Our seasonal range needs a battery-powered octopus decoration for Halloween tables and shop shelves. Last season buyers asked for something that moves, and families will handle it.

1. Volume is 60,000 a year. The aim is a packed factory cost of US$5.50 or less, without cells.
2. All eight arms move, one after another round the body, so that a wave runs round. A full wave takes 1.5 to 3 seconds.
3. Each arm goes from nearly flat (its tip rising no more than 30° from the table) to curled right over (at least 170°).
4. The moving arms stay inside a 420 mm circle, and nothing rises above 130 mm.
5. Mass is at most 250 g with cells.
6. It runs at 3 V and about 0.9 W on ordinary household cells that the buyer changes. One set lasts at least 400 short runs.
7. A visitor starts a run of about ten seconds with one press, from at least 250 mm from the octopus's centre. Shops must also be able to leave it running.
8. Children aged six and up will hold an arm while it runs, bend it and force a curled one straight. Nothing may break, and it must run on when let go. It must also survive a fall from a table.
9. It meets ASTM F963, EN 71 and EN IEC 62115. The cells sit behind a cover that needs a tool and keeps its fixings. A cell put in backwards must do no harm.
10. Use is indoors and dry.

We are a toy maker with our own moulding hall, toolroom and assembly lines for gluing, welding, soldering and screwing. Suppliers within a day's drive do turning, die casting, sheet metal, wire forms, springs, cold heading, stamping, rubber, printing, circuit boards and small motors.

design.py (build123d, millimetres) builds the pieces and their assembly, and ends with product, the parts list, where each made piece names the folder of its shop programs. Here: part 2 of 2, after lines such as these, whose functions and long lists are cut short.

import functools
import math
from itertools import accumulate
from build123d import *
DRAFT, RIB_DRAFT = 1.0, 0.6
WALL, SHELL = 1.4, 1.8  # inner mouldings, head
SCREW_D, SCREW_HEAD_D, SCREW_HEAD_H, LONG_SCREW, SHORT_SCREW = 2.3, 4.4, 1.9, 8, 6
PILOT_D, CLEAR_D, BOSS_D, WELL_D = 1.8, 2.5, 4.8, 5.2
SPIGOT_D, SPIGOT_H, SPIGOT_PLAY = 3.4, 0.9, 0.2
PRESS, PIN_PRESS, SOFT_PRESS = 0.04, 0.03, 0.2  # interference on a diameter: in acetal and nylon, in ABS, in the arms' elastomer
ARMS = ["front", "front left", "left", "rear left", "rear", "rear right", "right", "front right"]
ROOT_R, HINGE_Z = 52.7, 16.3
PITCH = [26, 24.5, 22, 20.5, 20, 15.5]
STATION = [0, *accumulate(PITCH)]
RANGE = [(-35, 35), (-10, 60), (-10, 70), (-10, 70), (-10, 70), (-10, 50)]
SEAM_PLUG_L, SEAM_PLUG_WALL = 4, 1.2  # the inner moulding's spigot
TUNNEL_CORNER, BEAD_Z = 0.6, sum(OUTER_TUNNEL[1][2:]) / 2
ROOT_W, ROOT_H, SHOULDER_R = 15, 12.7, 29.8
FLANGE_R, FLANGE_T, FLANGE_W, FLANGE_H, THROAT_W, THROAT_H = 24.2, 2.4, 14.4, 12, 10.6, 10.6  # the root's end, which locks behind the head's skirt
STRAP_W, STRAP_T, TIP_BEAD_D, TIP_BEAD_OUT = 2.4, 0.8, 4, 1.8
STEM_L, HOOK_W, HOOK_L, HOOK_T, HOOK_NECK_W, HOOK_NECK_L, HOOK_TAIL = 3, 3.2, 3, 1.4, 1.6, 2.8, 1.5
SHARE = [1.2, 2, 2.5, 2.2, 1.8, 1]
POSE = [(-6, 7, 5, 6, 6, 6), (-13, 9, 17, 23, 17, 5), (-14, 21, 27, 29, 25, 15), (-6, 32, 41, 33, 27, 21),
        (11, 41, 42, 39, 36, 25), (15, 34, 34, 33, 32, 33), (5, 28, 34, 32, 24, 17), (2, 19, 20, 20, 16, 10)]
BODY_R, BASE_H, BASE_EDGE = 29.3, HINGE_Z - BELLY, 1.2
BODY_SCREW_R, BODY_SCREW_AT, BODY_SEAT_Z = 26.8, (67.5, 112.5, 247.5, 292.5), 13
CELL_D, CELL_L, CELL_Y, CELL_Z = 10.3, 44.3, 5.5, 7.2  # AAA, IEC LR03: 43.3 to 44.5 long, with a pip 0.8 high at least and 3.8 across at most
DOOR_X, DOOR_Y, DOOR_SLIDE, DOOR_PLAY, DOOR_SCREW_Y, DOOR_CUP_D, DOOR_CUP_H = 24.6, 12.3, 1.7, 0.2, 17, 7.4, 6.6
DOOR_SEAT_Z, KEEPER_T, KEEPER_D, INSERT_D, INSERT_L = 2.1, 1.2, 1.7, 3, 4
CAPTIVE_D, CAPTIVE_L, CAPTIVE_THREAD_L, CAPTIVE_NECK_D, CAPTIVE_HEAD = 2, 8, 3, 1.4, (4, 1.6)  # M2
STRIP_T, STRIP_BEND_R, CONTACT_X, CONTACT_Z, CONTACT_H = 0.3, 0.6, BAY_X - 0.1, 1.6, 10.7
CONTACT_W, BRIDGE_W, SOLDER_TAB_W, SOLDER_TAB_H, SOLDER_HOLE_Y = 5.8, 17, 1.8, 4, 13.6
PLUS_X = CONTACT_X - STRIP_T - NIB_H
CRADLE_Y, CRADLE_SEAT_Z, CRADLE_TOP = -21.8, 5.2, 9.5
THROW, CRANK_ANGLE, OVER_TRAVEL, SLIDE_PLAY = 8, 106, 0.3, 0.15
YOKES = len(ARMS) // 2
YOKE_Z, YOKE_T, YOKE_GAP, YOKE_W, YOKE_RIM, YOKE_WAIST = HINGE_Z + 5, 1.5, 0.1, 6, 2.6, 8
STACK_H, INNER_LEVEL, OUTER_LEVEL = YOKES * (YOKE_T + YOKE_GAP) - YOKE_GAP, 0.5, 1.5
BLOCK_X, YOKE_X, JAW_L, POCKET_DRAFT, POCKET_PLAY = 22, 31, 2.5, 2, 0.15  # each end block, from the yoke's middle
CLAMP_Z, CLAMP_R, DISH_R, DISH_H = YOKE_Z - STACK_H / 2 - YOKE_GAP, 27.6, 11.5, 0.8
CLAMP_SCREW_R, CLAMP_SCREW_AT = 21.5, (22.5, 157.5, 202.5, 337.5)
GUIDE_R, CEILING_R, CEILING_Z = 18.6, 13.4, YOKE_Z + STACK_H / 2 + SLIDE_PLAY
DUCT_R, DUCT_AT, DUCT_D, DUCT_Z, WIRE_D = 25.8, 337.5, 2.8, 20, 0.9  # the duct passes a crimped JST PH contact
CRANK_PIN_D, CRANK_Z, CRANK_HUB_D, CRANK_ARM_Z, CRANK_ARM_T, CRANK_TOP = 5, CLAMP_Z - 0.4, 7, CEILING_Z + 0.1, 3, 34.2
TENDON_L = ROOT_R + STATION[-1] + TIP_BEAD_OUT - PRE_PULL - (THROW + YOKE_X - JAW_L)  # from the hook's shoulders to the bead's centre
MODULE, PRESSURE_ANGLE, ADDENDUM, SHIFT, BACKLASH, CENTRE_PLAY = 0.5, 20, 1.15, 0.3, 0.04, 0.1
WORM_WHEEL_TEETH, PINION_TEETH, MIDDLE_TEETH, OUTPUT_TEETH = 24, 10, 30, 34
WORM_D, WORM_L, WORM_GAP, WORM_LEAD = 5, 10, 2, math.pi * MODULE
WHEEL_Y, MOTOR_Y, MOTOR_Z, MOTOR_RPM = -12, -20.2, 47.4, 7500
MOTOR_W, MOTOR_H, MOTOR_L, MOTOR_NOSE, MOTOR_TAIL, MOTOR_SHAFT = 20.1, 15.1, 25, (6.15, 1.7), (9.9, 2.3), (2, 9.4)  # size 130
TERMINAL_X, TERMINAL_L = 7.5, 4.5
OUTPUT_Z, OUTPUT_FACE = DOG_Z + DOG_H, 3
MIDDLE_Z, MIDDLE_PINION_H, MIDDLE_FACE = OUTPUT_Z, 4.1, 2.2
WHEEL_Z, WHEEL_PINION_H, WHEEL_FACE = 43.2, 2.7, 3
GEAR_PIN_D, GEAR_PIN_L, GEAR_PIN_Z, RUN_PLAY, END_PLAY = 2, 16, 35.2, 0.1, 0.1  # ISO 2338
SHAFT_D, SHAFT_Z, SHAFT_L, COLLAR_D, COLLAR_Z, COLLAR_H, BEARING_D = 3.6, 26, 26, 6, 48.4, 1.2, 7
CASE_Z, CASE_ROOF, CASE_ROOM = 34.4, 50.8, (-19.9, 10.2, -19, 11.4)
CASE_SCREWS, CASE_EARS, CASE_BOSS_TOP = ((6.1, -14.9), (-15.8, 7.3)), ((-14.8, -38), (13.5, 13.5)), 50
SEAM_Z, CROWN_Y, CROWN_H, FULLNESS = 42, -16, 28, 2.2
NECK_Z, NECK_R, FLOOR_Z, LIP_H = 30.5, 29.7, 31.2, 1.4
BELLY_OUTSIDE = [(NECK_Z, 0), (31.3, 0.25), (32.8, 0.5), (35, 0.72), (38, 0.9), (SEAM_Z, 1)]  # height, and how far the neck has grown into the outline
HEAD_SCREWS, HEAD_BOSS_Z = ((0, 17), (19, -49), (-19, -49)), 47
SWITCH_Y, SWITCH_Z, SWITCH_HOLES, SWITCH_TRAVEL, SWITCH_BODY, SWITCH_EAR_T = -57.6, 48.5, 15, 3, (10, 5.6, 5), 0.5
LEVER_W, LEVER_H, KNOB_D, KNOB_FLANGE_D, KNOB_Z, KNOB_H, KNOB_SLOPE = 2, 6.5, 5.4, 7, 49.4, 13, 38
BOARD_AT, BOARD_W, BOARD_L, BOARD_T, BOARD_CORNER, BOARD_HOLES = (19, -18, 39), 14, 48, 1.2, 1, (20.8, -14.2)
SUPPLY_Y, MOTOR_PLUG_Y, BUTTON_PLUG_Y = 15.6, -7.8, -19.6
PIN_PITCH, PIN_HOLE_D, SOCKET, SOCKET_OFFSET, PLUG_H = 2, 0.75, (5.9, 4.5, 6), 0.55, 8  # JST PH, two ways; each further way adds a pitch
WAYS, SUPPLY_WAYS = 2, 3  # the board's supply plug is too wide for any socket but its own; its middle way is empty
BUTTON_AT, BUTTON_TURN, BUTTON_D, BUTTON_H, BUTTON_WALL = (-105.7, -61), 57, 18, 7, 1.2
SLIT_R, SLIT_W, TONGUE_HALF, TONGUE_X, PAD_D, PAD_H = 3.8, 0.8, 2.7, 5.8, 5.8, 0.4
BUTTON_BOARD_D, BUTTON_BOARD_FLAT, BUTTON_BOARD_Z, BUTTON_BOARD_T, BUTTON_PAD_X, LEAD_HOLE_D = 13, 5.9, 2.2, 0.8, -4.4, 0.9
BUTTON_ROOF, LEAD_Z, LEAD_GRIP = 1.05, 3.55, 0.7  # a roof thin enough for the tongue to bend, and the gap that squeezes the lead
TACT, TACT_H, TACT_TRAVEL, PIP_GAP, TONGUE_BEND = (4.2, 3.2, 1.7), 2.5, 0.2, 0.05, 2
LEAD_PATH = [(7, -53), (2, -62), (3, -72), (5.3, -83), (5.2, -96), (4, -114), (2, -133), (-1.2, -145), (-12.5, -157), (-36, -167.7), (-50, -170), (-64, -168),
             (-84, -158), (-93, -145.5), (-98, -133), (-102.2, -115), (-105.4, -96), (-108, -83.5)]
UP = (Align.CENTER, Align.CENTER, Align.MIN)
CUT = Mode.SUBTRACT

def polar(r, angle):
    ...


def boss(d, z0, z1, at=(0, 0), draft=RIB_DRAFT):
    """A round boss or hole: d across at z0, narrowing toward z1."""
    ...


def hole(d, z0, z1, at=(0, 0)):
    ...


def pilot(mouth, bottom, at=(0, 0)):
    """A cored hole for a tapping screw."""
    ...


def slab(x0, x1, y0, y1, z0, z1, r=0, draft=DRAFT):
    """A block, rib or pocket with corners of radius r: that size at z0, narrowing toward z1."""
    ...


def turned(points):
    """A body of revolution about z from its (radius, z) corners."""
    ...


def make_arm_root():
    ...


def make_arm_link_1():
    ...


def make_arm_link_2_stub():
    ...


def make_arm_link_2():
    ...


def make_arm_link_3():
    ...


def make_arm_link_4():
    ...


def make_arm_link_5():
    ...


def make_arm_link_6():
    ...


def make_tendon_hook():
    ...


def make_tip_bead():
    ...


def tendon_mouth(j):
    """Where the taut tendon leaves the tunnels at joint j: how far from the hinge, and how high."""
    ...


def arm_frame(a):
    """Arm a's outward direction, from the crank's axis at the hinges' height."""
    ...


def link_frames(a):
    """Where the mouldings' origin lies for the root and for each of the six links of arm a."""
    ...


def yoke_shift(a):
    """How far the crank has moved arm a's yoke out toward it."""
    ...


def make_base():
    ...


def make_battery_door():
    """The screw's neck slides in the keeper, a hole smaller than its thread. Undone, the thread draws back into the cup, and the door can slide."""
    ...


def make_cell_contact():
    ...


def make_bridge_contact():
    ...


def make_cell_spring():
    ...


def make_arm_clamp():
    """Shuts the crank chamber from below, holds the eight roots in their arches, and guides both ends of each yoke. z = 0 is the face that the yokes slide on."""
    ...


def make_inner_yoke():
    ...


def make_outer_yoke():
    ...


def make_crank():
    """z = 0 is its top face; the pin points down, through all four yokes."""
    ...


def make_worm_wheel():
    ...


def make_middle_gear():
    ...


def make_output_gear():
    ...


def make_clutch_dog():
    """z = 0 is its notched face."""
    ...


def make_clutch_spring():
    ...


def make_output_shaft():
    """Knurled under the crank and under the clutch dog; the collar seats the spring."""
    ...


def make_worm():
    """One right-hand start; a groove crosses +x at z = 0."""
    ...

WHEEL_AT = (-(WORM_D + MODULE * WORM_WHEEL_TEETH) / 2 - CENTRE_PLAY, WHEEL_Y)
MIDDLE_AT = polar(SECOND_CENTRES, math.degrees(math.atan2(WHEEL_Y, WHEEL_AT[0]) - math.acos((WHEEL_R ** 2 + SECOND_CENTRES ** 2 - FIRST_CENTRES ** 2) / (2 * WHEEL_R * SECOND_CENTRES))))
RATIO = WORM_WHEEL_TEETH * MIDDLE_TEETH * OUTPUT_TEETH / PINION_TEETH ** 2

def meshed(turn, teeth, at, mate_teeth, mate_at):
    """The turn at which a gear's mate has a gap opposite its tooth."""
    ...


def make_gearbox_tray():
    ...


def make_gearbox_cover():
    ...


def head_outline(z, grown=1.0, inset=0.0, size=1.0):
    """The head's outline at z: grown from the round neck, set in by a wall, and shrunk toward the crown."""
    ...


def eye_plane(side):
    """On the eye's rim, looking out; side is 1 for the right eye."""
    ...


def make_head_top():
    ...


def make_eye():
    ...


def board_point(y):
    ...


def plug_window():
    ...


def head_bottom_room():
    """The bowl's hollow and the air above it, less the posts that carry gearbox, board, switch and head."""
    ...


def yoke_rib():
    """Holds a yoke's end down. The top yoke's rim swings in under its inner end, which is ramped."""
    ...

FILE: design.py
def skirt_room():
    """The crank chamber under the head's floor, with the eight arches, less all that hangs in it."""
    pad, arch = FLANGE_R + FLANGE_T, THROAT_W / 2 + 0.5
    with BuildPart() as p:
        add(boss(2 * (BODY_R - WALL) + 0.1, BASE_H - 2, FLOOR_Z, draft=DRAFT))
        with PolarLocations(0, len(ARMS)):
            add(slab(pad - 0.1, BODY_R + 1, -FLANGE_W / 2 - 1, FLANGE_W / 2 + 1, FLOOR_Z, BASE_H, draft=1.5), mode=CUT)  # a flat for the root's flange
            add(slab(pad - 1, BODY_R + 3, -arch, arch, BASE_H - 1, HINGE_Z + THROAT_H, draft=2))
            add(yoke_rib(), mode=CUT)
        for angle in BODY_SCREW_AT:
            at = polar(BODY_SCREW_R, angle)
            add([boss(BOSS_D + 0.1, FLOOR_Z, BASE_H, at), boss(SPIGOT_D, BASE_H, BASE_H - SPIGOT_H, at, 5)], mode=CUT)
            add(pilot(BASE_H - 1, BASE_H + 13.5, at))
        add(boss(DUCT_D + 2.4, FLOOR_Z, DUCT_Z, polar(DUCT_R, DUCT_AT)), mode=CUT)  # keeps the supply wires out of the chamber
        for angle in CLAMP_SCREW_AT:
            at = polar(CLAMP_SCREW_R, angle)
            add(boss(BOSS_D + 0.1, FLOOR_Z, CLAMP_Z, at), mode=CUT)
            add(pilot(CLAMP_Z - 1, CLAMP_Z + 11, at))
    return p.part


def wire_duct():
    return boss(DUCT_D + 0.3, DUCT_Z - 1, CASE_Z + 1, polar(DUCT_R, DUCT_AT))


def make_head_bottom():
    with BuildPart() as p:
        loft([head_outline(z, grown) for z, grown in BELLY_OUTSIDE])
        add(turned([(0, BASE_H), (BODY_R, BASE_H), (NECK_R - 0.1, NECK_Z + 0.5), (0, NECK_Z + 0.5)]))
        add([boss(SPIGOT_D, BASE_H, BASE_H - SPIGOT_H, polar(BODY_SCREW_R, angle), 5) for angle in BODY_SCREW_AT])
        extrude(head_outline(SEAM_Z, inset=SHELL / 2 + 0.1), amount=8, dir=(0, 0, 1))  # the lip, and stock for the posts
        add([head_bottom_room(), skirt_room()], mode=CUT)
        add([hole(2 * (THROW + 3.9), NECK_Z, CASE_Z), plug_window(), wire_duct()], mode=CUT)
        for at in HEAD_SCREWS:
            add([boss(WELL_D + 0.1, CEILING_Z - 0.5, HEAD_BOSS_Z - 2.2, at), hole(CLEAR_D, NECK_Z, HEAD_BOSS_Z, at), hole(SPIGOT_D + SPIGOT_PLAY, HEAD_BOSS_Z - SPIGOT_H - 0.1, HEAD_BOSS_Z, at)], mode=CUT)
    return p.part


def make_switch_knob():
    with BuildPart() as p:
        add(boss(KNOB_D, 0, KNOB_H + 4))
        split(bisect_by=Plane((0, 0, KNOB_H), z_dir=(0, *polar(1, 90 + KNOB_SLOPE))), keep=Keep.BOTTOM)
        fillet(p.edges().filter_by(GeomType.ELLIPSE), 0.5)
        add(boss(KNOB_FLANGE_D, 0, 1.2))  # wider than the slot, so the knob can't leave the lever
        half = (LEVER_W - PIN_PRESS) / 2
        add([slab(-half, half, -half, half, 0, LEVER_H, draft=0), boss(PILOT_D, 0, KNOB_H - 2.5)], mode=CUT)
    return p.part


def pin_row(ways):
    """Where a connector's pins lie along x."""
    return [(n - (ways - 1) / 2) * PIN_PITCH for n in range(ways)]


def make_timer_board():
    with BuildPart() as p:
        with BuildSketch():
            RectangleRounded(BOARD_W, BOARD_L, BOARD_CORNER)
            with Locations([(0, y) for y in BOARD_HOLES]):
                Circle(CLEAR_D / 2, mode=CUT)
            with Locations([(x, y) for y, ways in ((SUPPLY_Y, SUPPLY_WAYS), (MOTOR_PLUG_Y, WAYS), (BUTTON_PLUG_Y, WAYS)) for x in pin_row(ways)]):
                Circle(PIN_HOLE_D / 2, mode=CUT)
        extrude(amount=BOARD_T)
    return p.part


# Button


def tongue_slit():
    with BuildSketch() as s:
        for r, half, end, mode in ((SLIT_R + SLIT_W / 2, TONGUE_HALF + SLIT_W / 2, TONGUE_X, Mode.ADD), (SLIT_R - SLIT_W / 2, TONGUE_HALF - SLIT_W / 2, TONGUE_X + 1, CUT)):
            Circle(r, mode=mode)
            Rectangle(end, 2 * half, align=(Align.MIN, Align.CENTER), mode=mode)
        with Locations((TONGUE_X, TONGUE_HALF), (TONGUE_X, -TONGUE_HALF)):
            Circle(SLIT_W / 2)
    return s.sketch


def lead_notch():
    return slab(-BUTTON_D, -BUTTON_D / 4, -WIRE_D - 0.3, WIRE_D + 0.3, BUTTON_WALL, LEAD_Z + LEAD_GRIP / 2)


def make_button_top():
    """The lead leaves toward -x; the tongue's root lies toward +x."""
    roof, board_top = BUTTON_H - BUTTON_ROOF, BUTTON_BOARD_Z + BUTTON_BOARD_T
    with BuildPart() as p:
        add(boss(BUTTON_D + 0.2, BUTTON_WALL, BUTTON_H, draft=DRAFT))
        fillet(p.edges().sort_by(Axis.Z)[-1], 0.4)
        add(boss(BUTTON_D + 0.2 - 2 * BUTTON_WALL, BUTTON_WALL, roof, draft=DRAFT), mode=CUT)
        add(boss(PAD_D, BUTTON_H, BUTTON_H + PAD_H, draft=30))
        with BuildSketch(Plane.XY.offset(BUTTON_H + PAD_H)):  # power symbol on the pad
            Circle(2.2)
            Circle(1.6, mode=CUT)
            Rectangle(3, 1.8, align=(Align.MIN, Align.CENTER), mode=CUT)
            with Locations((1.3, 0)):
                SlotOverall(2.4, 0.6)
        extrude(amount=0.2)
        add(boss(2, roof, BUTTON_BOARD_Z + BUTTON_BOARD_T + TACT_H + PIP_GAP))  # pip over the switch
        add([boss(1.4, roof, board_top, (0, y)) for y in (-5.5, 5.5)])  # pegs that hold the board down
        extrude(tongue_slit().moved(Pos(0, 0, roof)), amount=BUTTON_ROOF, dir=(0, 0, 1), mode=CUT)
        add(lead_notch(), mode=CUT)
    return p.part


def make_button_back():
    board_top, seat = BUTTON_BOARD_Z + BUTTON_BOARD_T, BUTTON_BOARD_D / 2 + 0.15
    spigot = BUTTON_D / 2 + 0.1 - BUTTON_WALL - 0.05
    with BuildPart() as p:
        add(turned([(0, 0), (BUTTON_D / 2 - 0.3, 0), (BUTTON_D / 2, 0.3), (BUTTON_D / 2 + 0.1, BUTTON_WALL), (spigot, BUTTON_WALL), (spigot - 0.03, board_top - 0.3), (spigot - 0.3, board_top),
                    (seat, board_top), (seat, BUTTON_BOARD_Z), (seat - 0.9, BUTTON_BOARD_Z), (seat - 1, BUTTON_WALL), (0, BUTTON_WALL)]))
        add(slab(-BUTTON_D / 2 + 0.1, -seat, -WIRE_D - 0.15, WIRE_D + 0.15, BUTTON_WALL, LEAD_Z - LEAD_GRIP / 2))  # anvil that grips the lead
        add(slab(BUTTON_BOARD_FLAT + 0.1, seat + 0.5, -1.5, 1.5, BUTTON_WALL, board_top))  # key for the board's flat
    return p.part


def make_button_board():
    with BuildPart() as p:
        with BuildSketch():
            Circle(BUTTON_BOARD_D / 2)
            with Locations((BUTTON_BOARD_FLAT, 0)):
                Rectangle(BUTTON_BOARD_D, BUTTON_BOARD_D, align=(Align.MIN, Align.CENTER), mode=CUT)
            with Locations([(BUTTON_PAD_X, y) for y in (-PIN_PITCH / 2, PIN_PITCH / 2)]):
                Circle(LEAD_HOLE_D / 2, mode=CUT)
        extrude(amount=BUTTON_BOARD_T)
    return p.part


# Bought parts


def crossed(outline, top):
    """A screw from its outline, with a cross recess in its head."""
    with BuildPart() as p:
        add(turned(outline))
        with Locations((0, 0, top)):
            Box(2.2, 0.5, 1.8, mode=CUT)
            Box(0.5, 2.2, 1.8, mode=CUT)
    return p.part


def make_screw(length):
    r, head = SCREW_D / 2, SCREW_HEAD_D / 2
    return crossed([(0, -length), (0.25, -length), (r, 1.8 - length), (r, 0), (head, 0), (head, SCREW_HEAD_H - 0.8), (1.4, SCREW_HEAD_H), (0, SCREW_HEAD_H)], SCREW_HEAD_H)


def make_door_screw():
    r, neck, start, (d, h) = CAPTIVE_D / 2, CAPTIVE_NECK_D / 2, CAPTIVE_THREAD_L - CAPTIVE_L, CAPTIVE_HEAD
    return crossed([(0, -CAPTIVE_L), (r - 0.25, -CAPTIVE_L), (r, 0.25 - CAPTIVE_L), (r, start), (neck, start), (neck, 0), (d / 2, 0), (d / 2, h - 0.8), (1.2, h), (0, h)], h)


def make_door_insert():
    with BuildPart() as p:
        Cylinder(INSERT_D / 2, INSERT_L, align=(Align.CENTER, Align.CENTER, Align.MAX))
        Cylinder(CAPTIVE_D / 2, INSERT_L, align=(Align.CENTER, Align.CENTER, Align.MAX), mode=CUT)
    return p.part


def make_motor_can():
    with BuildPart() as p:
        with BuildSketch():
            Circle(MOTOR_W / 2)
            Rectangle(MOTOR_W, MOTOR_H, mode=Mode.INTERSECT)
        extrude(amount=-MOTOR_L)
        add([hole(MOTOR_NOSE[0], 0, MOTOR_NOSE[1]), hole(MOTOR_TAIL[0], -MOTOR_L, -MOTOR_L - MOTOR_TAIL[1])])
        with Locations([(x, 0, -MOTOR_L - TERMINAL_L / 2) for x in (-TERMINAL_X, TERMINAL_X)]):
            Box(0.3, 2, TERMINAL_L)
        add(hole(MOTOR_SHAFT[0] + 0.05, MOTOR_NOSE[1], -MOTOR_L), mode=CUT)
    return p.part


def make_motor_shaft():
    with BuildPart() as p:
        add(hole(MOTOR_SHAFT[0], 0.1 - MOTOR_L, MOTOR_SHAFT[1]))
        chamfer(p.edges().sort_by(Axis.Z)[-1], 0.2)
    return p.part


def make_capacitor():
    """A ceramic disc whose legs reach across to the motor's terminals."""
    with BuildPart() as p:
        Cylinder(2.3, 2)
        fillet(p.edges().filter_by(GeomType.CIRCLE), 0.8)
        Cylinder(0.25, 2 * TERMINAL_X - 0.3, rotation=(0, 90, 0))
    return p.part


def make_gear_pin():
    with BuildPart() as p:
        Cylinder(GEAR_PIN_D / 2, GEAR_PIN_L, align=UP)
        chamfer(p.edges().filter_by(GeomType.CIRCLE), 0.2)
    return p.part


def make_cell():
    with BuildPart() as p:
        Cylinder(CELL_D / 2, CELL_L - 1.2, align=UP)
        chamfer(p.edges().filter_by(GeomType.CIRCLE), 0.4)
        Cylinder(1.85, CELL_L, align=UP)
    return p.part


def make_slide_switch():
    length, width, depth = SWITCH_BODY
    with BuildPart() as p:
        with BuildSketch():
            RectangleRounded(SWITCH_HOLES + 4.6, width, 1)
            with Locations((-SWITCH_HOLES / 2, 0), (SWITCH_HOLES / 2, 0)):
                Circle(CLEAR_D / 2, mode=CUT)
        extrude(amount=SWITCH_EAR_T)
        add(slab(-length / 2, length / 2, -width / 2, width / 2, 0, -depth, draft=0))
        with Locations([(x, 0, -depth - 1.25) for x in (-SWITCH_TRAVEL, 0, SWITCH_TRAVEL)]):
            Box(0.4, 1.5, 2.5)
        with Locations((0, 0, SWITCH_EAR_T / 2)):
            Box(LEVER_W + SWITCH_TRAVEL, LEVER_W + 0.1, SWITCH_EAR_T, mode=CUT)
        add(slab(-(LEVER_W + SWITCH_TRAVEL) / 2 - 1.1, (LEVER_W + SWITCH_TRAVEL) / 2 + 1.1, -1.85, 1.85, 0, -2.1, draft=0), mode=CUT)
    return p.part


def make_switch_lever():
    with BuildPart() as p:
        Box(LEVER_W, LEVER_W, LEVER_H + KNOB_Z - SWITCH_Z, align=UP)
        add([slab(-2, 2, -1.8, 1.8, -0.05, -2.05, draft=0), slab(-LEVER_W / 2, LEVER_W / 2, -LEVER_W / 2, LEVER_W / 2, 0, -1, draft=0)])
    return p.part


def socket_size(ways):
    length, width, height = SOCKET
    return length + (ways - WAYS) * PIN_PITCH, width, height


def plug_body(ways, play):
    length, width, _ = socket_size(ways)
    with BuildPart() as p:
        with Locations((0, -SOCKET_OFFSET, 1.5)):
            Box(length - 1.1 + play, width - 1.1 + play, PLUG_H - 1.5, align=UP)
            Box(1 + play, width / 2, PLUG_H - 1.5, align=(Align.CENTER, Align.MIN, Align.MIN))  # key
    return p.part


def make_socket(ways=WAYS):
    with BuildPart() as p:
        with Locations((0, -SOCKET_OFFSET, 0)):
            Box(*socket_size(ways), align=UP)
        add(plug_body(ways, 0.05), mode=CUT)
        add([hole(0.6, -3.4, 5, (x, 0)) for x in pin_row(ways)])
    return p.part


def make_plug(ways=WAYS):
    length, width, _ = socket_size(ways)
    with BuildPart() as p:
        add(plug_body(ways, 0))
        with Locations((0, -SOCKET_OFFSET, PLUG_H - 0.8)):
            Box(length, width - 1.1, 0.8, align=UP)
        add([hole(0.6, 0, 5.2, (x, 0)) for x in pin_row(ways)], mode=CUT)
    return p.part


def make_supply_socket():
    return make_socket(SUPPLY_WAYS)


def make_supply_plug():
    return make_plug(SUPPLY_WAYS)


def make_tact_switch():
    with BuildPart() as p:
        Box(*TACT, align=UP)
        add(hole(2.3, 0.8 - TACT_TRAVEL, TACT[2]), mode=CUT)
    return p.part


def make_tact_plunger():
    with BuildPart() as p:
        add(hole(2.2, 0.8, TACT_H))
    return p.part


def cable(d, finish, points):
    """A cable through (body, point) pairs; a third item gives its direction there, which otherwise follows its neighbours."""
    spots = [Vector(entry[1]) for entry in points]
    along = lambda n: (spots[min(n + 1, len(spots) - 1)] - spots[max(n - 1, 0)])
    return {"d": d, "finish": finish, "through": [[entry[0], list(spots[n]), list(Vector(entry[2] if len(entry) > 2 else along(n)).normalized())] for n, entry in enumerate(points)]}


def tendon(a):
    frames, arm = link_frames(a), ARMS[a]
    bodies = ["body", *[f"{arm} link {k + 1}" for k in range(len(PITCH))]]
    way = [(f"{ARMS[a % YOKES]} yoke", frames[0], yoke_shift(a) + YOKE_X - JAW_L + HOOK_NECK_L + HOOK_TAIL - ROOT_R, YOKE_Z - HINGE_Z)]
    for j in range(len(PITCH)):
        reach, z = tendon_mouth(j)
        way += [(bodies[j], frames[j], STATION[j] - reach, z), (bodies[j + 1], frames[j + 1], STATION[j] + reach, z)]
    way.append((bodies[-1], frames[-1], STATION[-1] - STEM_L, BEAD_Z))
    return cable(STRAP_W, GREEN, [(body, (frame * Pos(x, 0, z)).position, frame.x_axis.direction) for body, frame, x, z in way])


ORANGE, GREEN, RED, BLACK = "#ff4c10 plastic", "#b2d435 plastic", "#c01828 plastic", "black plastic"

if __name__ == "__main__":
    root, stub, hook, bead, eye = make_arm_root(), make_arm_link_2_stub(), make_tendon_hook(), make_tip_bead(), make_eye()
    links = [make_arm_link_1(), make_arm_link_2(), make_arm_link_3(), make_arm_link_4(), make_arm_link_5(), make_arm_link_6()]
    inner_yoke, outer_yoke, cell_spring = make_inner_yoke(), make_outer_yoke(), make_cell_spring()
    long_screw, short_screw = make_screw(LONG_SCREW), make_screw(SHORT_SCREW)
    contact, cell, pin, socket, plug = make_cell_contact(), make_cell(), make_gear_pin(), make_socket(), make_plug()
    arms = [link_frames(a) for a in range(len(ARMS))]
    flip = Rot(180, 0, 0)

    crank_pin = polar(THROW, CRANK_ANGLE)
    slides = [arm_frame(a) * Pos(yoke_shift(a), 0, YOKE_Z - HINGE_Z) for a in range(len(ARMS))]
    yokes = [slides[a] * Rot(180 * (a < YOKES / 2), 0, 0) for a in range(YOKES)]  # the upper two lie upside down

    middle_turn = meshed(CRANK_ANGLE, OUTPUT_TEETH, (0, 0), PINION_TEETH, MIDDLE_AT)
    wheel_turn = meshed(middle_turn, MIDDLE_TEETH, MIDDLE_AT, PINION_TEETH, WHEEL_AT)
    tooth_y = WHEEL_Y + math.radians(wheel_turn) * MODULE * WORM_WHEEL_TEETH / 2
    worm_turn = 180 - 360 * (tooth_y - MOTOR_Y - WORM_GAP) / WORM_LEAD
    motor = Pos(0, MOTOR_Y, MOTOR_Z) * Rot(-90, 0, 0)
    lever = Pos(SWITCH_TRAVEL / 2, SWITCH_Y, 0)
    board_top = BOARD_AT[2] + BOARD_T
    sockets = [Pos(*board_point(SUPPLY_Y), board_top), Pos(*board_point(MOTOR_PLUG_Y), board_top), Pos(*board_point(BUTTON_PLUG_Y), BOARD_AT[2]) * Rot(0, 180, 0),
               Pos(0, CRADLE_Y + SOCKET_OFFSET, CRADLE_SEAT_Z)]
    button = Pos(*BUTTON_AT) * Rot(0, 0, BUTTON_TURN)
    tact = button * Pos(0, 0, BUTTON_BOARD_Z + BUTTON_BOARD_T) * Rot(0, 0, 90)

    assembly = Compound(children=[
        Pos() * make_base(),  # Base-1
        Pos() * make_battery_door(),  # Battery door-1
        Pos(0, DOOR_SCREW_Y, DOOR_SEAT_Z) * flip * make_door_screw(),  # Door screw-1
        Pos(0, DOOR_SCREW_Y, DOOR_CUP_H) * flip * make_door_insert(),  # Door insert-1
        *[Location(Plane((CONTACT_X, y, CONTACT_Z), x_dir=(0, -1, 0), z_dir=(-1, 0, 0))) * contact for y in (CELL_Y, -CELL_Y)],  # Cell contact
        Location(Plane((-CONTACT_X, 0, CONTACT_Z), x_dir=(0, 1, 0), z_dir=(1, 0, 0))) * make_bridge_contact(),  # Bridge contact-1
        *[Pos(way * (STRIP_T - CONTACT_X), way * CELL_Y, CELL_Z) * Rot(0, way * 90, 0) * cell_spring for way in (1, -1)],  # Cell spring
        *[Pos(way * (PLUS_X - CELL_L), way * CELL_Y, CELL_Z) * Rot(0, way * 90, 0) * cell for way in (1, -1)],  # Cell
        *[frames[0] * root for frames in arms],  # Arm root
        *[frames[1] * links[0] for frames in arms],  # Arm link 1
        *[frames[2] * stub for frames in arms],  # Arm link 2 stub
        *[frames[2] * links[1] for frames in arms],  # Arm link 2
        *[frames[3] * links[2] for frames in arms],  # Arm link 3
        *[frames[4] * links[3] for frames in arms],  # Arm link 4
        *[frames[5] * links[4] for frames in arms],  # Arm link 5
        *[frames[6] * links[5] for frames in arms],  # Arm link 6
        *[frames[6] * Pos(STATION[-1] + TIP_BEAD_OUT - TENDON_L, 0, BEAD_Z) * bead for frames in arms],  # Tip bead
        *[place * Pos(YOKE_X - JAW_L, 0, 0) * hook for place in slides],  # Tendon hook
        *[yokes[a] * outer_yoke for a in (0, 3)],  # Outer yoke
        *[yokes[a] * inner_yoke for a in (1, 2)],  # Inner yoke
        Pos(0, 0, CLAMP_Z) * make_arm_clamp(),  # Arm clamp-1
        *[Pos(*polar(CLAMP_SCREW_R, angle), CLAMP_Z - WALL) * flip * long_screw for angle in CLAMP_SCREW_AT],  # Clamp screw
        Pos() * make_head_bottom(),  # Head bottom-1
        *[Pos(*polar(BODY_SCREW_R, angle), BODY_SEAT_Z) * flip * long_screw for angle in BODY_SCREW_AT],  # Body screw
        Pos() * make_head_top(),  # Head top-1
        *[Location(eye_plane(side)) * eye for side in (1, -1)],  # Eye
        *[Pos(*at, HEAD_BOSS_Z - 2.2) * flip * long_screw for at in HEAD_SCREWS],  # Head screw
        Pos() * make_gearbox_tray(),  # Gearbox tray-1
        Pos() * make_gearbox_cover(),  # Gearbox cover-1
        *[Pos(*at, CASE_ROOF + WALL) * long_screw for at in CASE_SCREWS],  # Gearbox screw
        *[Pos(*at, MOTOR_Z + WALL) * long_screw for at in CASE_EARS],  # Gearbox screw
        motor * make_motor_can(),  # Motor can-1
        motor * make_motor_shaft(),  # Motor shaft-1
        motor * Pos(0, 0, WORM_GAP) * Rot(0, 0, worm_turn) * make_worm(),  # Worm-1
        motor * Pos(0, 0, 1 - MOTOR_L - TERMINAL_L) * make_capacitor(),  # Capacitor-1
        *[Pos(*at, GEAR_PIN_Z) * pin for at in (WHEEL_AT, MIDDLE_AT)],  # Gear pin
        Pos(*WHEEL_AT, WHEEL_Z) * Rot(0, 0, wheel_turn) * make_worm_wheel(),  # Worm wheel-1
        Pos(*MIDDLE_AT, MIDDLE_Z) * Rot(0, 0, middle_turn) * make_middle_gear(),  # Middle gear-1
        Pos(0, 0, OUTPUT_Z) * Rot(0, 0, CRANK_ANGLE) * make_output_gear(),  # Output gear-1
        Pos(0, 0, OUTPUT_Z) * Rot(0, 0, CRANK_ANGLE) * make_clutch_dog(),  # Clutch dog-1
        Pos(0, 0, OUTPUT_Z + OUTPUT_FACE) * make_clutch_spring(),  # Clutch spring-1
        Pos(0, 0, SHAFT_Z) * make_output_shaft(),  # Output shaft-1
        Pos(0, 0, CRANK_TOP) * Rot(0, 0, CRANK_ANGLE) * make_crank(),  # Crank-1
        Pos(0, SWITCH_Y, SWITCH_Z) * make_slide_switch(),  # Slide switch-1
        lever * Pos(0, 0, SWITCH_Z) * make_switch_lever(),  # Switch lever-1
        lever * Pos(0, 0, KNOB_Z) * make_switch_knob(),  # Switch knob-1
        *[Pos(x, SWITCH_Y, SWITCH_Z + SWITCH_EAR_T) * short_screw for x in (-SWITCH_HOLES / 2, SWITCH_HOLES / 2)],  # Switch screw
        Pos(*BOARD_AT) * make_timer_board(),  # Timer board-1
        *[Pos(*board_point(y), board_top) * short_screw for y in BOARD_HOLES],  # Board screw
        sockets[0] * make_supply_socket(),  # Supply socket-1
        sockets[0] * make_supply_plug(),  # Supply plug-1
        *[place * socket for place in sockets[1:]],  # Socket
        *[place * plug for place in sockets[1:]],  # Plug
        button * make_button_back(),  # Button back-1
        button * make_button_top(),  # Button top-1
        button * Pos(0, 0, BUTTON_BOARD_Z) * make_button_board(),  # Button board-1
        tact * make_tact_switch(),  # Tact switch-1
        tact * make_tact_plunger(),  # Tact plunger-1
    ])

    made = lambda name, material, finish, **more: {name: {"folder": name.lower().replace(" ", "_"), "material": material, "finish": finish, **more}}
    copies = lambda name, count: [f"{name}-{n + 1}" for n in range(count)]
    each = lambda names, way, travel: [{"put": [name], "from": list(way), "travel": travel} for name in names]
    step = lambda names, way, travel: {"put": [names] if isinstance(names, str) else names, "from": list(way), "travel": travel}
    above, below = (0, 0, 1), (0, 0, -1)
    tongue_r = SLIT_R - SLIT_W / 2 + 0.01
    motor_name = "130 DC motor 3 V with knurled shaft, 7500 rpm and 0.7 mN m under load, 1.2 A stalled"
    switch_name, tact_name = "slide switch SPDT with ears, 30 V 2 A", "tact switch 4.2 x 3.2 x 2.5, 2.6 N, 12 V 50 mA"
    joints_of = lambda a: [f"{ARMS[a]} J{k + 1}" for k in range(len(PITCH))]
    inner_parts = lambda a: [f"{name}-{a + 1}" for name in ("Arm root", "Arm link 1", "Arm link 2 stub")]
    outer_parts = lambda a: [f"Arm link {k}-{a + 1}" for k in range(2, len(PITCH) + 1)]
    every_arm, yoke_copies = range(len(ARMS)), ["Outer yoke-1", "Inner yoke-1", "Inner yoke-2", "Outer yoke-2"]
    outward = lambda a: arms[a][0].x_axis.direction

    def arm_steps(a):
        """The two mouldings are welded, and the tendon is threaded from the tip, hook first."""
        whole = lambda name, parts: {"group": f"{ARMS[a]} {name}", "steps": [{"put": parts[:1]}, *each(parts[1:], arms[a][0].y_axis.direction, ROOT_W + 1)]}
        return [whole("inner moulding", inner_parts(a)), whole("outer moulding", outer_parts(a)), {"put": [f"@{ARMS[a]} inner moulding"]},
                step(f"@{ARMS[a]} outer moulding", arms[a][2].x_axis.direction, SEAM_PLUG_L + 2), step(f"Tip bead-{a + 1}", arms[a][6].x_axis.direction, STEM_L + 1)]

    def pair(y):
        """A yoke with its two arms. Curling an arm brings its hook out of the root; the hook is snapped into the yoke, and the root slides over that end."""
        steps = [{"put": [yoke_copies[y]]}, step([f"Tendon hook-{a + 1}" for a in (y, y + YOKES)], yokes[y].z_axis.direction, STACK_H)]
        for a in (y, y + YOKES):
            steps += [{"group": f"{ARMS[a]} arm", "steps": arm_steps(a)}, step(f"@{ARMS[a]} arm", outward(a), 20)]
        return {"group": f"{ARMS[y]} pair", "steps": steps}

    def mouth(n, side):
        """Where a wire leaves plug n, by its first or last way; 0 is the supply plug."""
        return "body", (sockets[n] * Pos(side * pin_row(WAYS if n else SUPPLY_WAYS)[-1], 0, PLUG_H)).position

    def from_contact(side):
        """From a cell contact's tab, over the bay and down behind it, to its pin of the socket in the base."""
        y = side * CELL_Y
        way = [((CONTACT_X - STRIP_T, y, CONTACT_Z + SOLDER_HOLE_Y), (-1, 0, 0)), ((13.5 - 1.5 * side, y - 5 - side, 14.6), (-0.5, -1, 0)), ((9.5 - side, -12.3, 14.5), (-0.3, -1, -0.1)),
               ((7 - side, -14.6, 9.5), (-0.5, -0.1, -1)), ((2 - 1.5 * side, -16, 4.8), (-0.8, -0.7, -0.4)), ((-side * PIN_PITCH / 2, -18.6, 3.6), (0, -1, -0.2)), ((-side * PIN_PITCH / 2, CRADLE_Y + SOCKET_OFFSET + 0.3, CRADLE_SEAT_Z - 2), (0, -1, 0))]
        return [("body", *entry) for entry in way]

    def climb(side):
        """From the plug in the base, through a loop under the clamp that lets the base be held aside, and up the duct into the head."""
        x, y = polar(DUCT_R, DUCT_AT)
        way = [((3.5, -19 + side * 0.6, 15.4), (1, 0.6, -0.1)), ((11, -17.2 + side * 0.6, 9), (0.5, 0, -1)), ((16, -17 + side * 0.6, 4), (1, 0.1, 0)), ((20.6 - side * 0.5, -15.2 + side * 0.2, 9), (0.2, 0.2, 1)),
               ((23.2 - side * 0.5, -12.2, 14.5), (0.3, 0.7, 0.7)), ((x - side * 0.5, y - 0.3, 17.3), above), ((x - side * 0.5, y, DUCT_Z), above), ((x - side * 0.5, y, 33), above)]
        return [(*mouth(3, -side), above), *[("body", *entry) for entry in way]]

    def lead(side):
        """One core of the button's lead, which lies on the floor."""
        path = [Vector(*at, WIRE_D / 2 + 0.05) for at in LEAD_PATH]
        along = [(path[min(n + 1, len(path) - 1)] - path[max(n - 1, 0)]).normalized() for n in range(len(path))]
        inside = lambda x, y, z: ("body", (button * Pos(x, y, z)).position, button.x_axis.direction)
        return [(*mouth(2, -side), below), ("body", (BOARD_AT[0] - 1 + side * 0.5, -41, 16), (-0.1, -0.4, -1)), *[("body", at + way.rotate(Axis.Z, 90) * (side * WIRE_D / 2), way) for at, way in zip(path, along)],
                inside(-BUTTON_D / 2 - 1, side * WIRE_D / 2, LEAD_Z), inside(-BUTTON_D / 2 + 2, side * WIRE_D / 2, LEAD_Z), inside(BUTTON_PAD_X, side * PIN_PITCH / 2, LEAD_Z - 0.1)]

    terminal = lambda side, edge: ("body", (side * TERMINAL_X, MOTOR_Y - MOTOR_L - TERMINAL_L + 0.8, MOTOR_Z + edge))
    switch_pin = lambda x, way: ("body", (x, SWITCH_Y + 0.75, SWITCH_Z - SWITCH_BODY[2] - 1.6), (0, way, 0))

    product = {
        "name": "Animated octopus toy with eight tendon-driven arms",
        "yearly": 60000,
        "pieces": {
            **made("Head top", "ABS", ORANGE), **made("Head bottom", "ABS", ORANGE), **made("Eye", "ABS", "#f3ece0 plastic"),
            **made("Base", "ABS", ORANGE), **made("Battery door", "ABS", ORANGE), **made("Arm clamp", "ABS", ORANGE), **made("Switch knob", "ABS", ORANGE),
            # Root, link 1 and stub are one moulding, links 2 to 6 another, of a hard grade, about 45 Shore D. Hook, strap and bead are one, wiped with silicone grease.
            **made("Arm root", "TPE", ORANGE), **made("Arm link 2 stub", "TPE", ORANGE), **{name: piece for k in range(len(PITCH)) for name, piece in made(f"Arm link {k + 1}", "TPE", ORANGE).items()},
            **made("Tip bead", "PA6", GREEN), **made("Tendon hook", "PA6", GREEN),
            # Yokes, guides, crank pin, clutch teeth, gears and shafts get silicone grease too.
            **made("Inner yoke", "PA6", "#efe8d2 plastic"), **made("Outer yoke", "PA6", "#efe8d2 plastic"),
            **made("Crank", "acetal (POM)", "white plastic"), **made("Clutch dog", "acetal (POM)", "white plastic"),
            **made("Output gear", "PA6", "#efe8d2 plastic"), **made("Middle gear", "acetal (POM)", "white plastic"),
            **made("Worm wheel", "PA6", "#efe8d2 plastic"), **made("Worm", "acetal (POM)", "white plastic"),
            **made("Output shaft", "cold-heading steel C10C", "nickel"), **made("Clutch spring", "spring steel", "steel"),
            **made("Gearbox tray", "ABS", "#f0c020 plastic"), **made("Gearbox cover", "ABS", "#f0c020 plastic"),
            **made("Cell contact", "brass C260", "nickel", flexible=True), **made("Bridge contact", "brass C260", "nickel", flexible=True), **made("Cell spring", "spring steel", "nickel"),
            **made("Timer board", "FR4", "green"), **made("Button board", "FR4", "green"),
            **made("Button top", "ABS", ORANGE), **made("Button back", "ABS", ORANGE),
            **{name: {"bought": f"TAPPING {SCREW_D}x{LONG_SCREW}"} for name in ("Clamp screw", "Body screw", "Head screw", "Gearbox screw")},
            **{name: {"bought": f"TAPPING {SCREW_D}x{SHORT_SCREW}"} for name in ("Switch screw", "Board screw")},
            "Door screw": {"bought": f"captive pan-head screw M{CAPTIVE_D} x {CAPTIVE_L} with a reduced shank", "material": "steel", "finish": "zinc steel", "grams": 0.25,
                           "threads": [{"male": True, "d": CAPTIVE_D, "pitch": 0.4, "from": [0, 0, CAPTIVE_THREAD_L - CAPTIVE_L], "to": [0, 0, -CAPTIVE_L]}]},
            "Door insert": {"bought": f"INSERT M{CAPTIVE_D}x{INSERT_L}"},
            "Gear pin": {"bought": f"ISO2338 {GEAR_PIN_D}x{GEAR_PIN_L}"},
            "Cell": {"bought": "CELL AAA"},
            "Motor can": {"bought": motor_name, "material": "steel", "finish": "zinc steel", "grams": 15},
            "Motor shaft": {"bought": motor_name, "material": "steel", "finish": "steel", "grams": 0.8},
            "Capacitor": {"bought": "ceramic disc capacitor 100 nF 50 V", "finish": "#c98a3a plastic", "grams": 0.2},
            "Slide switch": {"bought": switch_name, "material": "steel", "finish": "nickel", "grams": 0.9},
            "Switch lever": {"bought": switch_name, "finish": "black plastic", "grams": 0.1},
            "Socket": {"bought": "JST PH socket B2B-PH-K, 2 pins, 2 A", "finish": "white plastic", "grams": 0.15},
            "Plug": {"bought": "JST PH plug PHR-2 with crimp contacts, 2 A", "finish": "white plastic", "grams": 0.1},
            "Supply socket": {"bought": "JST PH socket B3B-PH-K, 3 pins, 2 A", "finish": "white plastic", "grams": 0.2},
            "Supply plug": {"bought": "JST PH plug PHR-3 with crimp contacts, 2 A", "finish": "white plastic", "grams": 0.12},
            "Tact switch": {"bought": tact_name, "finish": "nickel", "grams": 0.06},
            "Tact plunger": {"bought": tact_name, "finish": "black plastic", "grams": 0.01},
        },
        # The output gear is loose on its shaft and turns with it by the clutch, which ratchets at 0.1 N m greased and 0.15 dry
        "bodies": {
            "body": ["Base-1"],
            "motor": ["Motor shaft-1", "Worm-1"], "worm wheel": ["Worm wheel-1"], "middle gear": ["Middle gear-1"],
            "crank": ["Output shaft-1", "Clutch dog-1", "Output gear-1", "Clutch spring-1", "Crank-1"],
            "switch": ["Switch lever-1", "Switch knob-1"], "plunger": ["Tact plunger-1"],
            **{f"{ARMS[y]} yoke": [yoke_copies[y], f"Tendon hook-{y + 1}", f"Tendon hook-{y + YOKES + 1}"] for y in range(YOKES)},
            **{f"{ARMS[a]} link {k}": [f"Arm link {k}-{a + 1}"] + [f"Arm link 2 stub-{a + 1}"] * (k == 2) + [f"Tip bead-{a + 1}"] * (k == len(PITCH)) for a in every_arm for k in range(1, len(PITCH) + 1)},
        },
        "joins": [
            ["Worm-1", "Motor shaft-1", "press"], ["Clutch dog-1", "Output shaft-1", "press"], ["Crank-1", "Output shaft-1", "press"],
            *[[name, "Gearbox tray-1", "press"] for name in copies("Gear pin", 2)], ["Capacitor-1", "Motor can-1", "solder"],
            *[[name, "Head top-1", "glue"] for name in copies("Eye", 2)], ["Switch knob-1", "Switch lever-1", "press"],
            *[[name, "Timer board-1", "solder"] for name in ("Supply socket-1", *copies("Socket", 2))], ["Socket-3", "Base-1", "glue"],
            ["Supply plug-1", "Supply socket-1", "press"], *[[f"Plug-{n}", f"Socket-{n}", "press"] for n in (1, 2, 3)],
            ["Tact switch-1", "Button board-1", "solder"], ["Button top-1", "Button back-1", "glue"],
            ["Door insert-1", "Base-1", "press"], ["Cell spring-1", "Bridge contact-1", "solder"], ["Cell spring-2", "Cell contact-2", "solder"],
            *[[f"Arm link 2-{a + 1}", f"Arm link 2 stub-{a + 1}", "weld"] for a in every_arm],  # spigot and socket are melted on a hot tool and pushed home
            *[[f"Tip bead-{a + 1}", outer_parts(a)[-1], "press"] for a in every_arm], *[[f"Tendon hook-{a + 1}", yoke_copies[a % YOKES], "snap"] for a in every_arm],
        ],
        "joints": [
            {"name": "crank", "type": "hinge", "on": "body", "moves": "crank", "at": [0, 0, OUTPUT_Z], "axis": [0, 0, 1]},
            {"name": "middle gear", "type": "hinge", "on": "body", "moves": "middle gear", "at": [*MIDDLE_AT, MIDDLE_Z], "axis": [0, 0, 1]},
            {"name": "worm wheel", "type": "hinge", "on": "body", "moves": "worm wheel", "at": [*WHEEL_AT, MOTOR_Z], "axis": [0, 0, 1]},
            {"name": "motor", "type": "hinge", "on": "body", "moves": "motor", "at": [0, MOTOR_Y, MOTOR_Z], "axis": [0, 1, 0]},
            {"name": "switch", "type": "slide", "on": "body", "moves": "switch", "at": [SWITCH_TRAVEL / 2, SWITCH_Y, SWITCH_Z], "axis": [1, 0, 0], "range": [-SWITCH_TRAVEL, 0], "holds_by": ["Switch lever-1", "Slide switch-1"]},
            {"name": "button", "type": "slide", "on": "body", "moves": "plunger", "at": list((tact * Pos(0, 0, 1)).position), "axis": [0, 0, -1], "range": [0, TACT_TRAVEL]},
            *[{"name": f"{ARMS[y]} yoke", "type": "slide", "on": "body", "moves": f"{ARMS[y]} yoke", "at": list(slides[y].position), "axis": list(outward(y)),
               "range": [-THROW - yoke_shift(y), THROW - yoke_shift(y)]} for y in range(YOKES)],
            # Each web bends along its length, and is taken to turn about its middle
            *[{"name": joints_of(a)[k], "type": "hinge", "on": f"{ARMS[a]} link {k}" if k else "body", "moves": f"{ARMS[a]} link {k + 1}", "at": list((arms[a][k] * Pos(STATION[k], 0, 0)).position),
               "axis": list(-arms[a][k].y_axis.direction), "range": [end - POSE[a][k] for end in RANGE[k]], "flexes": f"Arm link 2 stub-{a + 1}" if k == 1 else f"Arm link {k + 1}-{a + 1}"}
              for a in every_arm for k in range(len(PITCH))],
        ],
        "loops": [{"between": [f"{ARMS[y]} yoke", "crank"], "type": "slot", "at": [*crank_pin, YOKE_Z + (OUTER_LEVEL - y) * (YOKE_T + YOKE_GAP)], "axis": [0, 0, 1], "along": list(slides[y].y_axis.direction)} for y in range(YOKES)],
        "couples": [
            {"follows": "worm wheel", "drive": "motor", "ratio": -1 / WORM_WHEEL_TEETH, "between": ["Worm wheel-1", "Worm-1"]},
            {"follows": "middle gear", "drive": "worm wheel", "ratio": -PINION_TEETH / MIDDLE_TEETH, "between": ["Middle gear-1", "Worm wheel-1"]},
            {"follows": "crank", "drive": "middle gear", "ratio": -PINION_TEETH / OUTPUT_TEETH, "between": ["Output gear-1", "Middle gear-1"]},
            # Stiffness, weight and friction share a tendon's stroke among its six joints; here each takes a fixed share, the same in every arm
            *[{"follows": joints_of(a)[k], "drive": f"{ARMS[a % YOKES]} yoke", "ratio": SHARE[k] * (-1 if a < YOKES else 1), "cable": True} for a in every_arm for k in range(len(PITCH))],
        ],
        "followers": [{"joint": "button", "between": ["Tact plunger-1", "tongue"], "toward": -1}],
        "limbs": [{"name": "tongue", "of": "Button top-1", "box": [[-tongue_r, -tongue_r, BUTTON_H - 2], [TONGUE_X, tongue_r, BUTTON_H + 1]],
                   "at": list((button * Pos(TONGUE_X, 0, BUTTON_H - BUTTON_ROOF / 2)).position), "axis": list(-button.y_axis.direction), "range": [0, TONGUE_BEND]}],
        "drives": [{"joint": "motor", "by": ["Motor can-1", "Motor shaft-1"], "rated": 0.0007, "peak": 0.003, "speed": 6 * MOTOR_RPM}],  # 0.06 N m and 31 rpm at the crank, where arms and yokes ask about 0.03
        # One rail: two AAA cells in series, 3 V, up to 0.3 A running and 1.2 A at the start. Both cell contacts are wired to socket 3 in the base, which takes the head's plug 3.
        # Plus goes on by the supply plug, the board's 0.5 A resettable fuse and plug 1 to the motor. Minus goes to the slide switch's middle pin. At I (+x) the switch joins it to the motor, which runs on.
        # At O it joins it to the supply plug, and the board's MOSFET runs the motor for 10 s after a press of the button, which comes in by the paired lead and plug 2. No brake, encoder or sensor.
        # A tendon carries about 2 N at full curl and bears about 100 N. A curled arm that is forced straight folds its webs at about 35 N, before tendon, yoke or crank are harmed.
        "cables": [
            *[tendon(a) for a in every_arm],
            cable(WIRE_D, RED, from_contact(1)), cable(WIRE_D, BLACK, from_contact(-1)),
            cable(WIRE_D, RED, [*climb(1), ("body", (26.5, -8.5, 36.5), (1, 0.3, 0.8)), ("body", (27.2, -7, 43), (-0.3, 0.2, 1)), ("body", (22, -3.5, 53), (-1, 0.3, 0.1)), (*mouth(0, -1), below)]),
            cable(WIRE_D, BLACK, [*climb(-1), ("body", (24.5, -14.5, 36.8), (0, -1, 0)), ("body", (24.5, -36, 38), (0, -1, 0.05)), ("body", (19.5, -43.6, 38.6), (-1, -0.2, 0.1)), ("body", (12.5, -48, 39.6), (-0.7, -0.7, 0.1)),
                                  ("body", (4.5, -52, 40.5), (-1, -0.3, 0.1)), switch_pin(0, -1)]),
            cable(WIRE_D, BLACK, [switch_pin(-SWITCH_TRAVEL, 1), ("body", (3, -50.5, 42), (1, 0.2, 0)), ("body", (10.5, -48.7, 43), (1, 0.5, 0.3)), ("body", (13.4, -43, 46), (0.1, 1, 0.4)), ("body", (14.5, -14, 52), (0.1, 1, 0.1)),
                                  ("body", (18.5, -6.5, 53), (0.4, 1, 0)), (*mouth(0, 1), below)]),
            cable(WIRE_D, BLACK, [switch_pin(SWITCH_TRAVEL, 1), (*terminal(1, -1), (0.3, 0.3, 1))]),
            cable(WIRE_D, BLACK, [(*mouth(1, 1), above), ("body", (18.5, -32, 53), (-0.3, -1, 0)), ("body", (12.5, -46.5, 54), (-0.7, -0.8, 0)), (*terminal(1, 1), below)]),
            cable(WIRE_D, RED, [(*mouth(1, -1), above), ("body", (15.5, -31, 55), (-0.5, -1, 0.4)), ("body", (4, -41, 58), (-1, -0.7, 0)), ("body", (-5.5, -48, 55.5), (-0.7, -0.4, -0.7)), (*terminal(-1, 1), below)]),
            cable(WIRE_D, RED, lead(1)), cable(WIRE_D, BLACK, lead(-1)),
        ],
        # The head is wired and shut first, and then lies on its crown. The four pairs of arms go in one by one and in full view, each yoke's slot over the crank pin, wherever that stands, and each root into its arch.
        # The supply lead comes with plug 3 on it. It goes up the duct, its red core first, whose crimped contact then clicks into the supply plug.
        # The clamp shuts the chamber before the base is plugged in, so no wire can stray into it.
        "order": [
            {"group": "head", "steps": [
                {"put": ["Head bottom-1"]},
                {"group": "gearbox", "steps": [
                    {"put": ["Gearbox tray-1"]}, step(copies("Gear pin", 2), above, 16),
                    {"group": "output", "steps": [{"put": ["Output shaft-1"]}, *each(["Clutch spring-1", "Output gear-1", "Clutch dog-1"], below, 20)]},
                    step("@output", above, 22), *each(["Middle gear-1", "Worm wheel-1"], above, 14),
                    {"group": "motor", "steps": [{"put": ["Motor can-1", "Motor shaft-1"]}, step("Worm-1", (0, 1, 0), 10), step("Capacitor-1", (0, -1, 0), 5)]},
                    step("@motor", above, 14), step("Gearbox cover-1", above, 10), step(["Gearbox screw-1", "Gearbox screw-2"], above, 10), step("Crank-1", below, 8)]},
                step("@gearbox", above, 25), step(["Gearbox screw-3", "Gearbox screw-4"], above, 10),
                {"group": "board", "steps": [{"put": ["Timer board-1"]}, step(["Supply socket-1", "Socket-1"], above, 5), step("Socket-2", below, 5)]},
                step("@board", above, 20), step(copies("Board screw", 2), above, 10),
                step(["Slide switch-1", "Switch lever-1"], above, 12), step(copies("Switch screw", 2), above, 10), step("Switch knob-1", above, 9), step(["Supply plug-1", "Plug-1"], above, 8),
                {"group": "face", "steps": [{"put": ["Head top-1"]}, *[step(f"Eye-{n + 1}", eye_plane(side).z_dir, 5) for n, side in enumerate((1, -1))]]},
                step("@face", above, 25), step(copies("Head screw", 3), below, 30)]},
            pair(0), {"put": [f"@{ARMS[0]} pair"]},
            {**step("@head", above, 80), "aside": {name: [0, -40, 0] for name in (*outer_parts(YOKES)[2:], f"Tip bead-{YOKES + 1}")}},  # the rear arm is bent back meanwhile
            *[entry for y in range(1, YOKES) for entry in (pair(y), step(f"@{ARMS[y]} pair", below, 110))],
            step("Arm clamp-1", below, 14), step(copies("Clamp screw", 4), below, 14),
            {"group": "base", "steps": [
                {"put": ["Base-1"]}, step("Door insert-1", below, 12), step("Cell contact-1", below, 18),
                {"group": "minus contact", "steps": [{"put": ["Cell contact-2"]}, step("Cell spring-2", (-1, 0, 0), 4)]}, step("@minus contact", below, 18),
                {"group": "bridge", "steps": [{"put": ["Bridge contact-1"]}, step("Cell spring-1", (1, 0, 0), 4)]}, step("@bridge", below, 18),
                step("Socket-3", above, 14), step("Plug-3", above, 10)]},
            step("@base", below, 20), step(copies("Body screw", 4), below, 22), step(copies("Cell", 2), below, 14),
            {"put": ["Battery door-1"], "path": [[0, DOOR_SLIDE, 0], [0, 0, -8]]}, step("Door screw-1", below, 11), step("Plug-2", below, 8),
            {"group": "button", "steps": [{"put": ["Button back-1"]}, {"group": "button board", "steps": [{"put": ["Button board-1"]}, step(["Tact switch-1", "Tact plunger-1"], above, 4)]},
                                          step("@button board", above, 5), step("Button top-1", above, 8)]},
            step("@button", above, 10),
        ],
        "show": [{"move": {"switch": -SWITCH_TRAVEL}, "seconds": 0.3}, {"move": {"tongue": TONGUE_BEND}, "seconds": 0.3}, {"move": {"tongue": 0}, "seconds": 0.2},
                 {"move": {"motor": -1080 * RATIO}, "seconds": 1080 * RATIO / (6 * MOTOR_RPM), "steady": True}],
        "spec": {"grams": 165, "volts": 3, "watts": 0.9, "use": "toy"},
    }
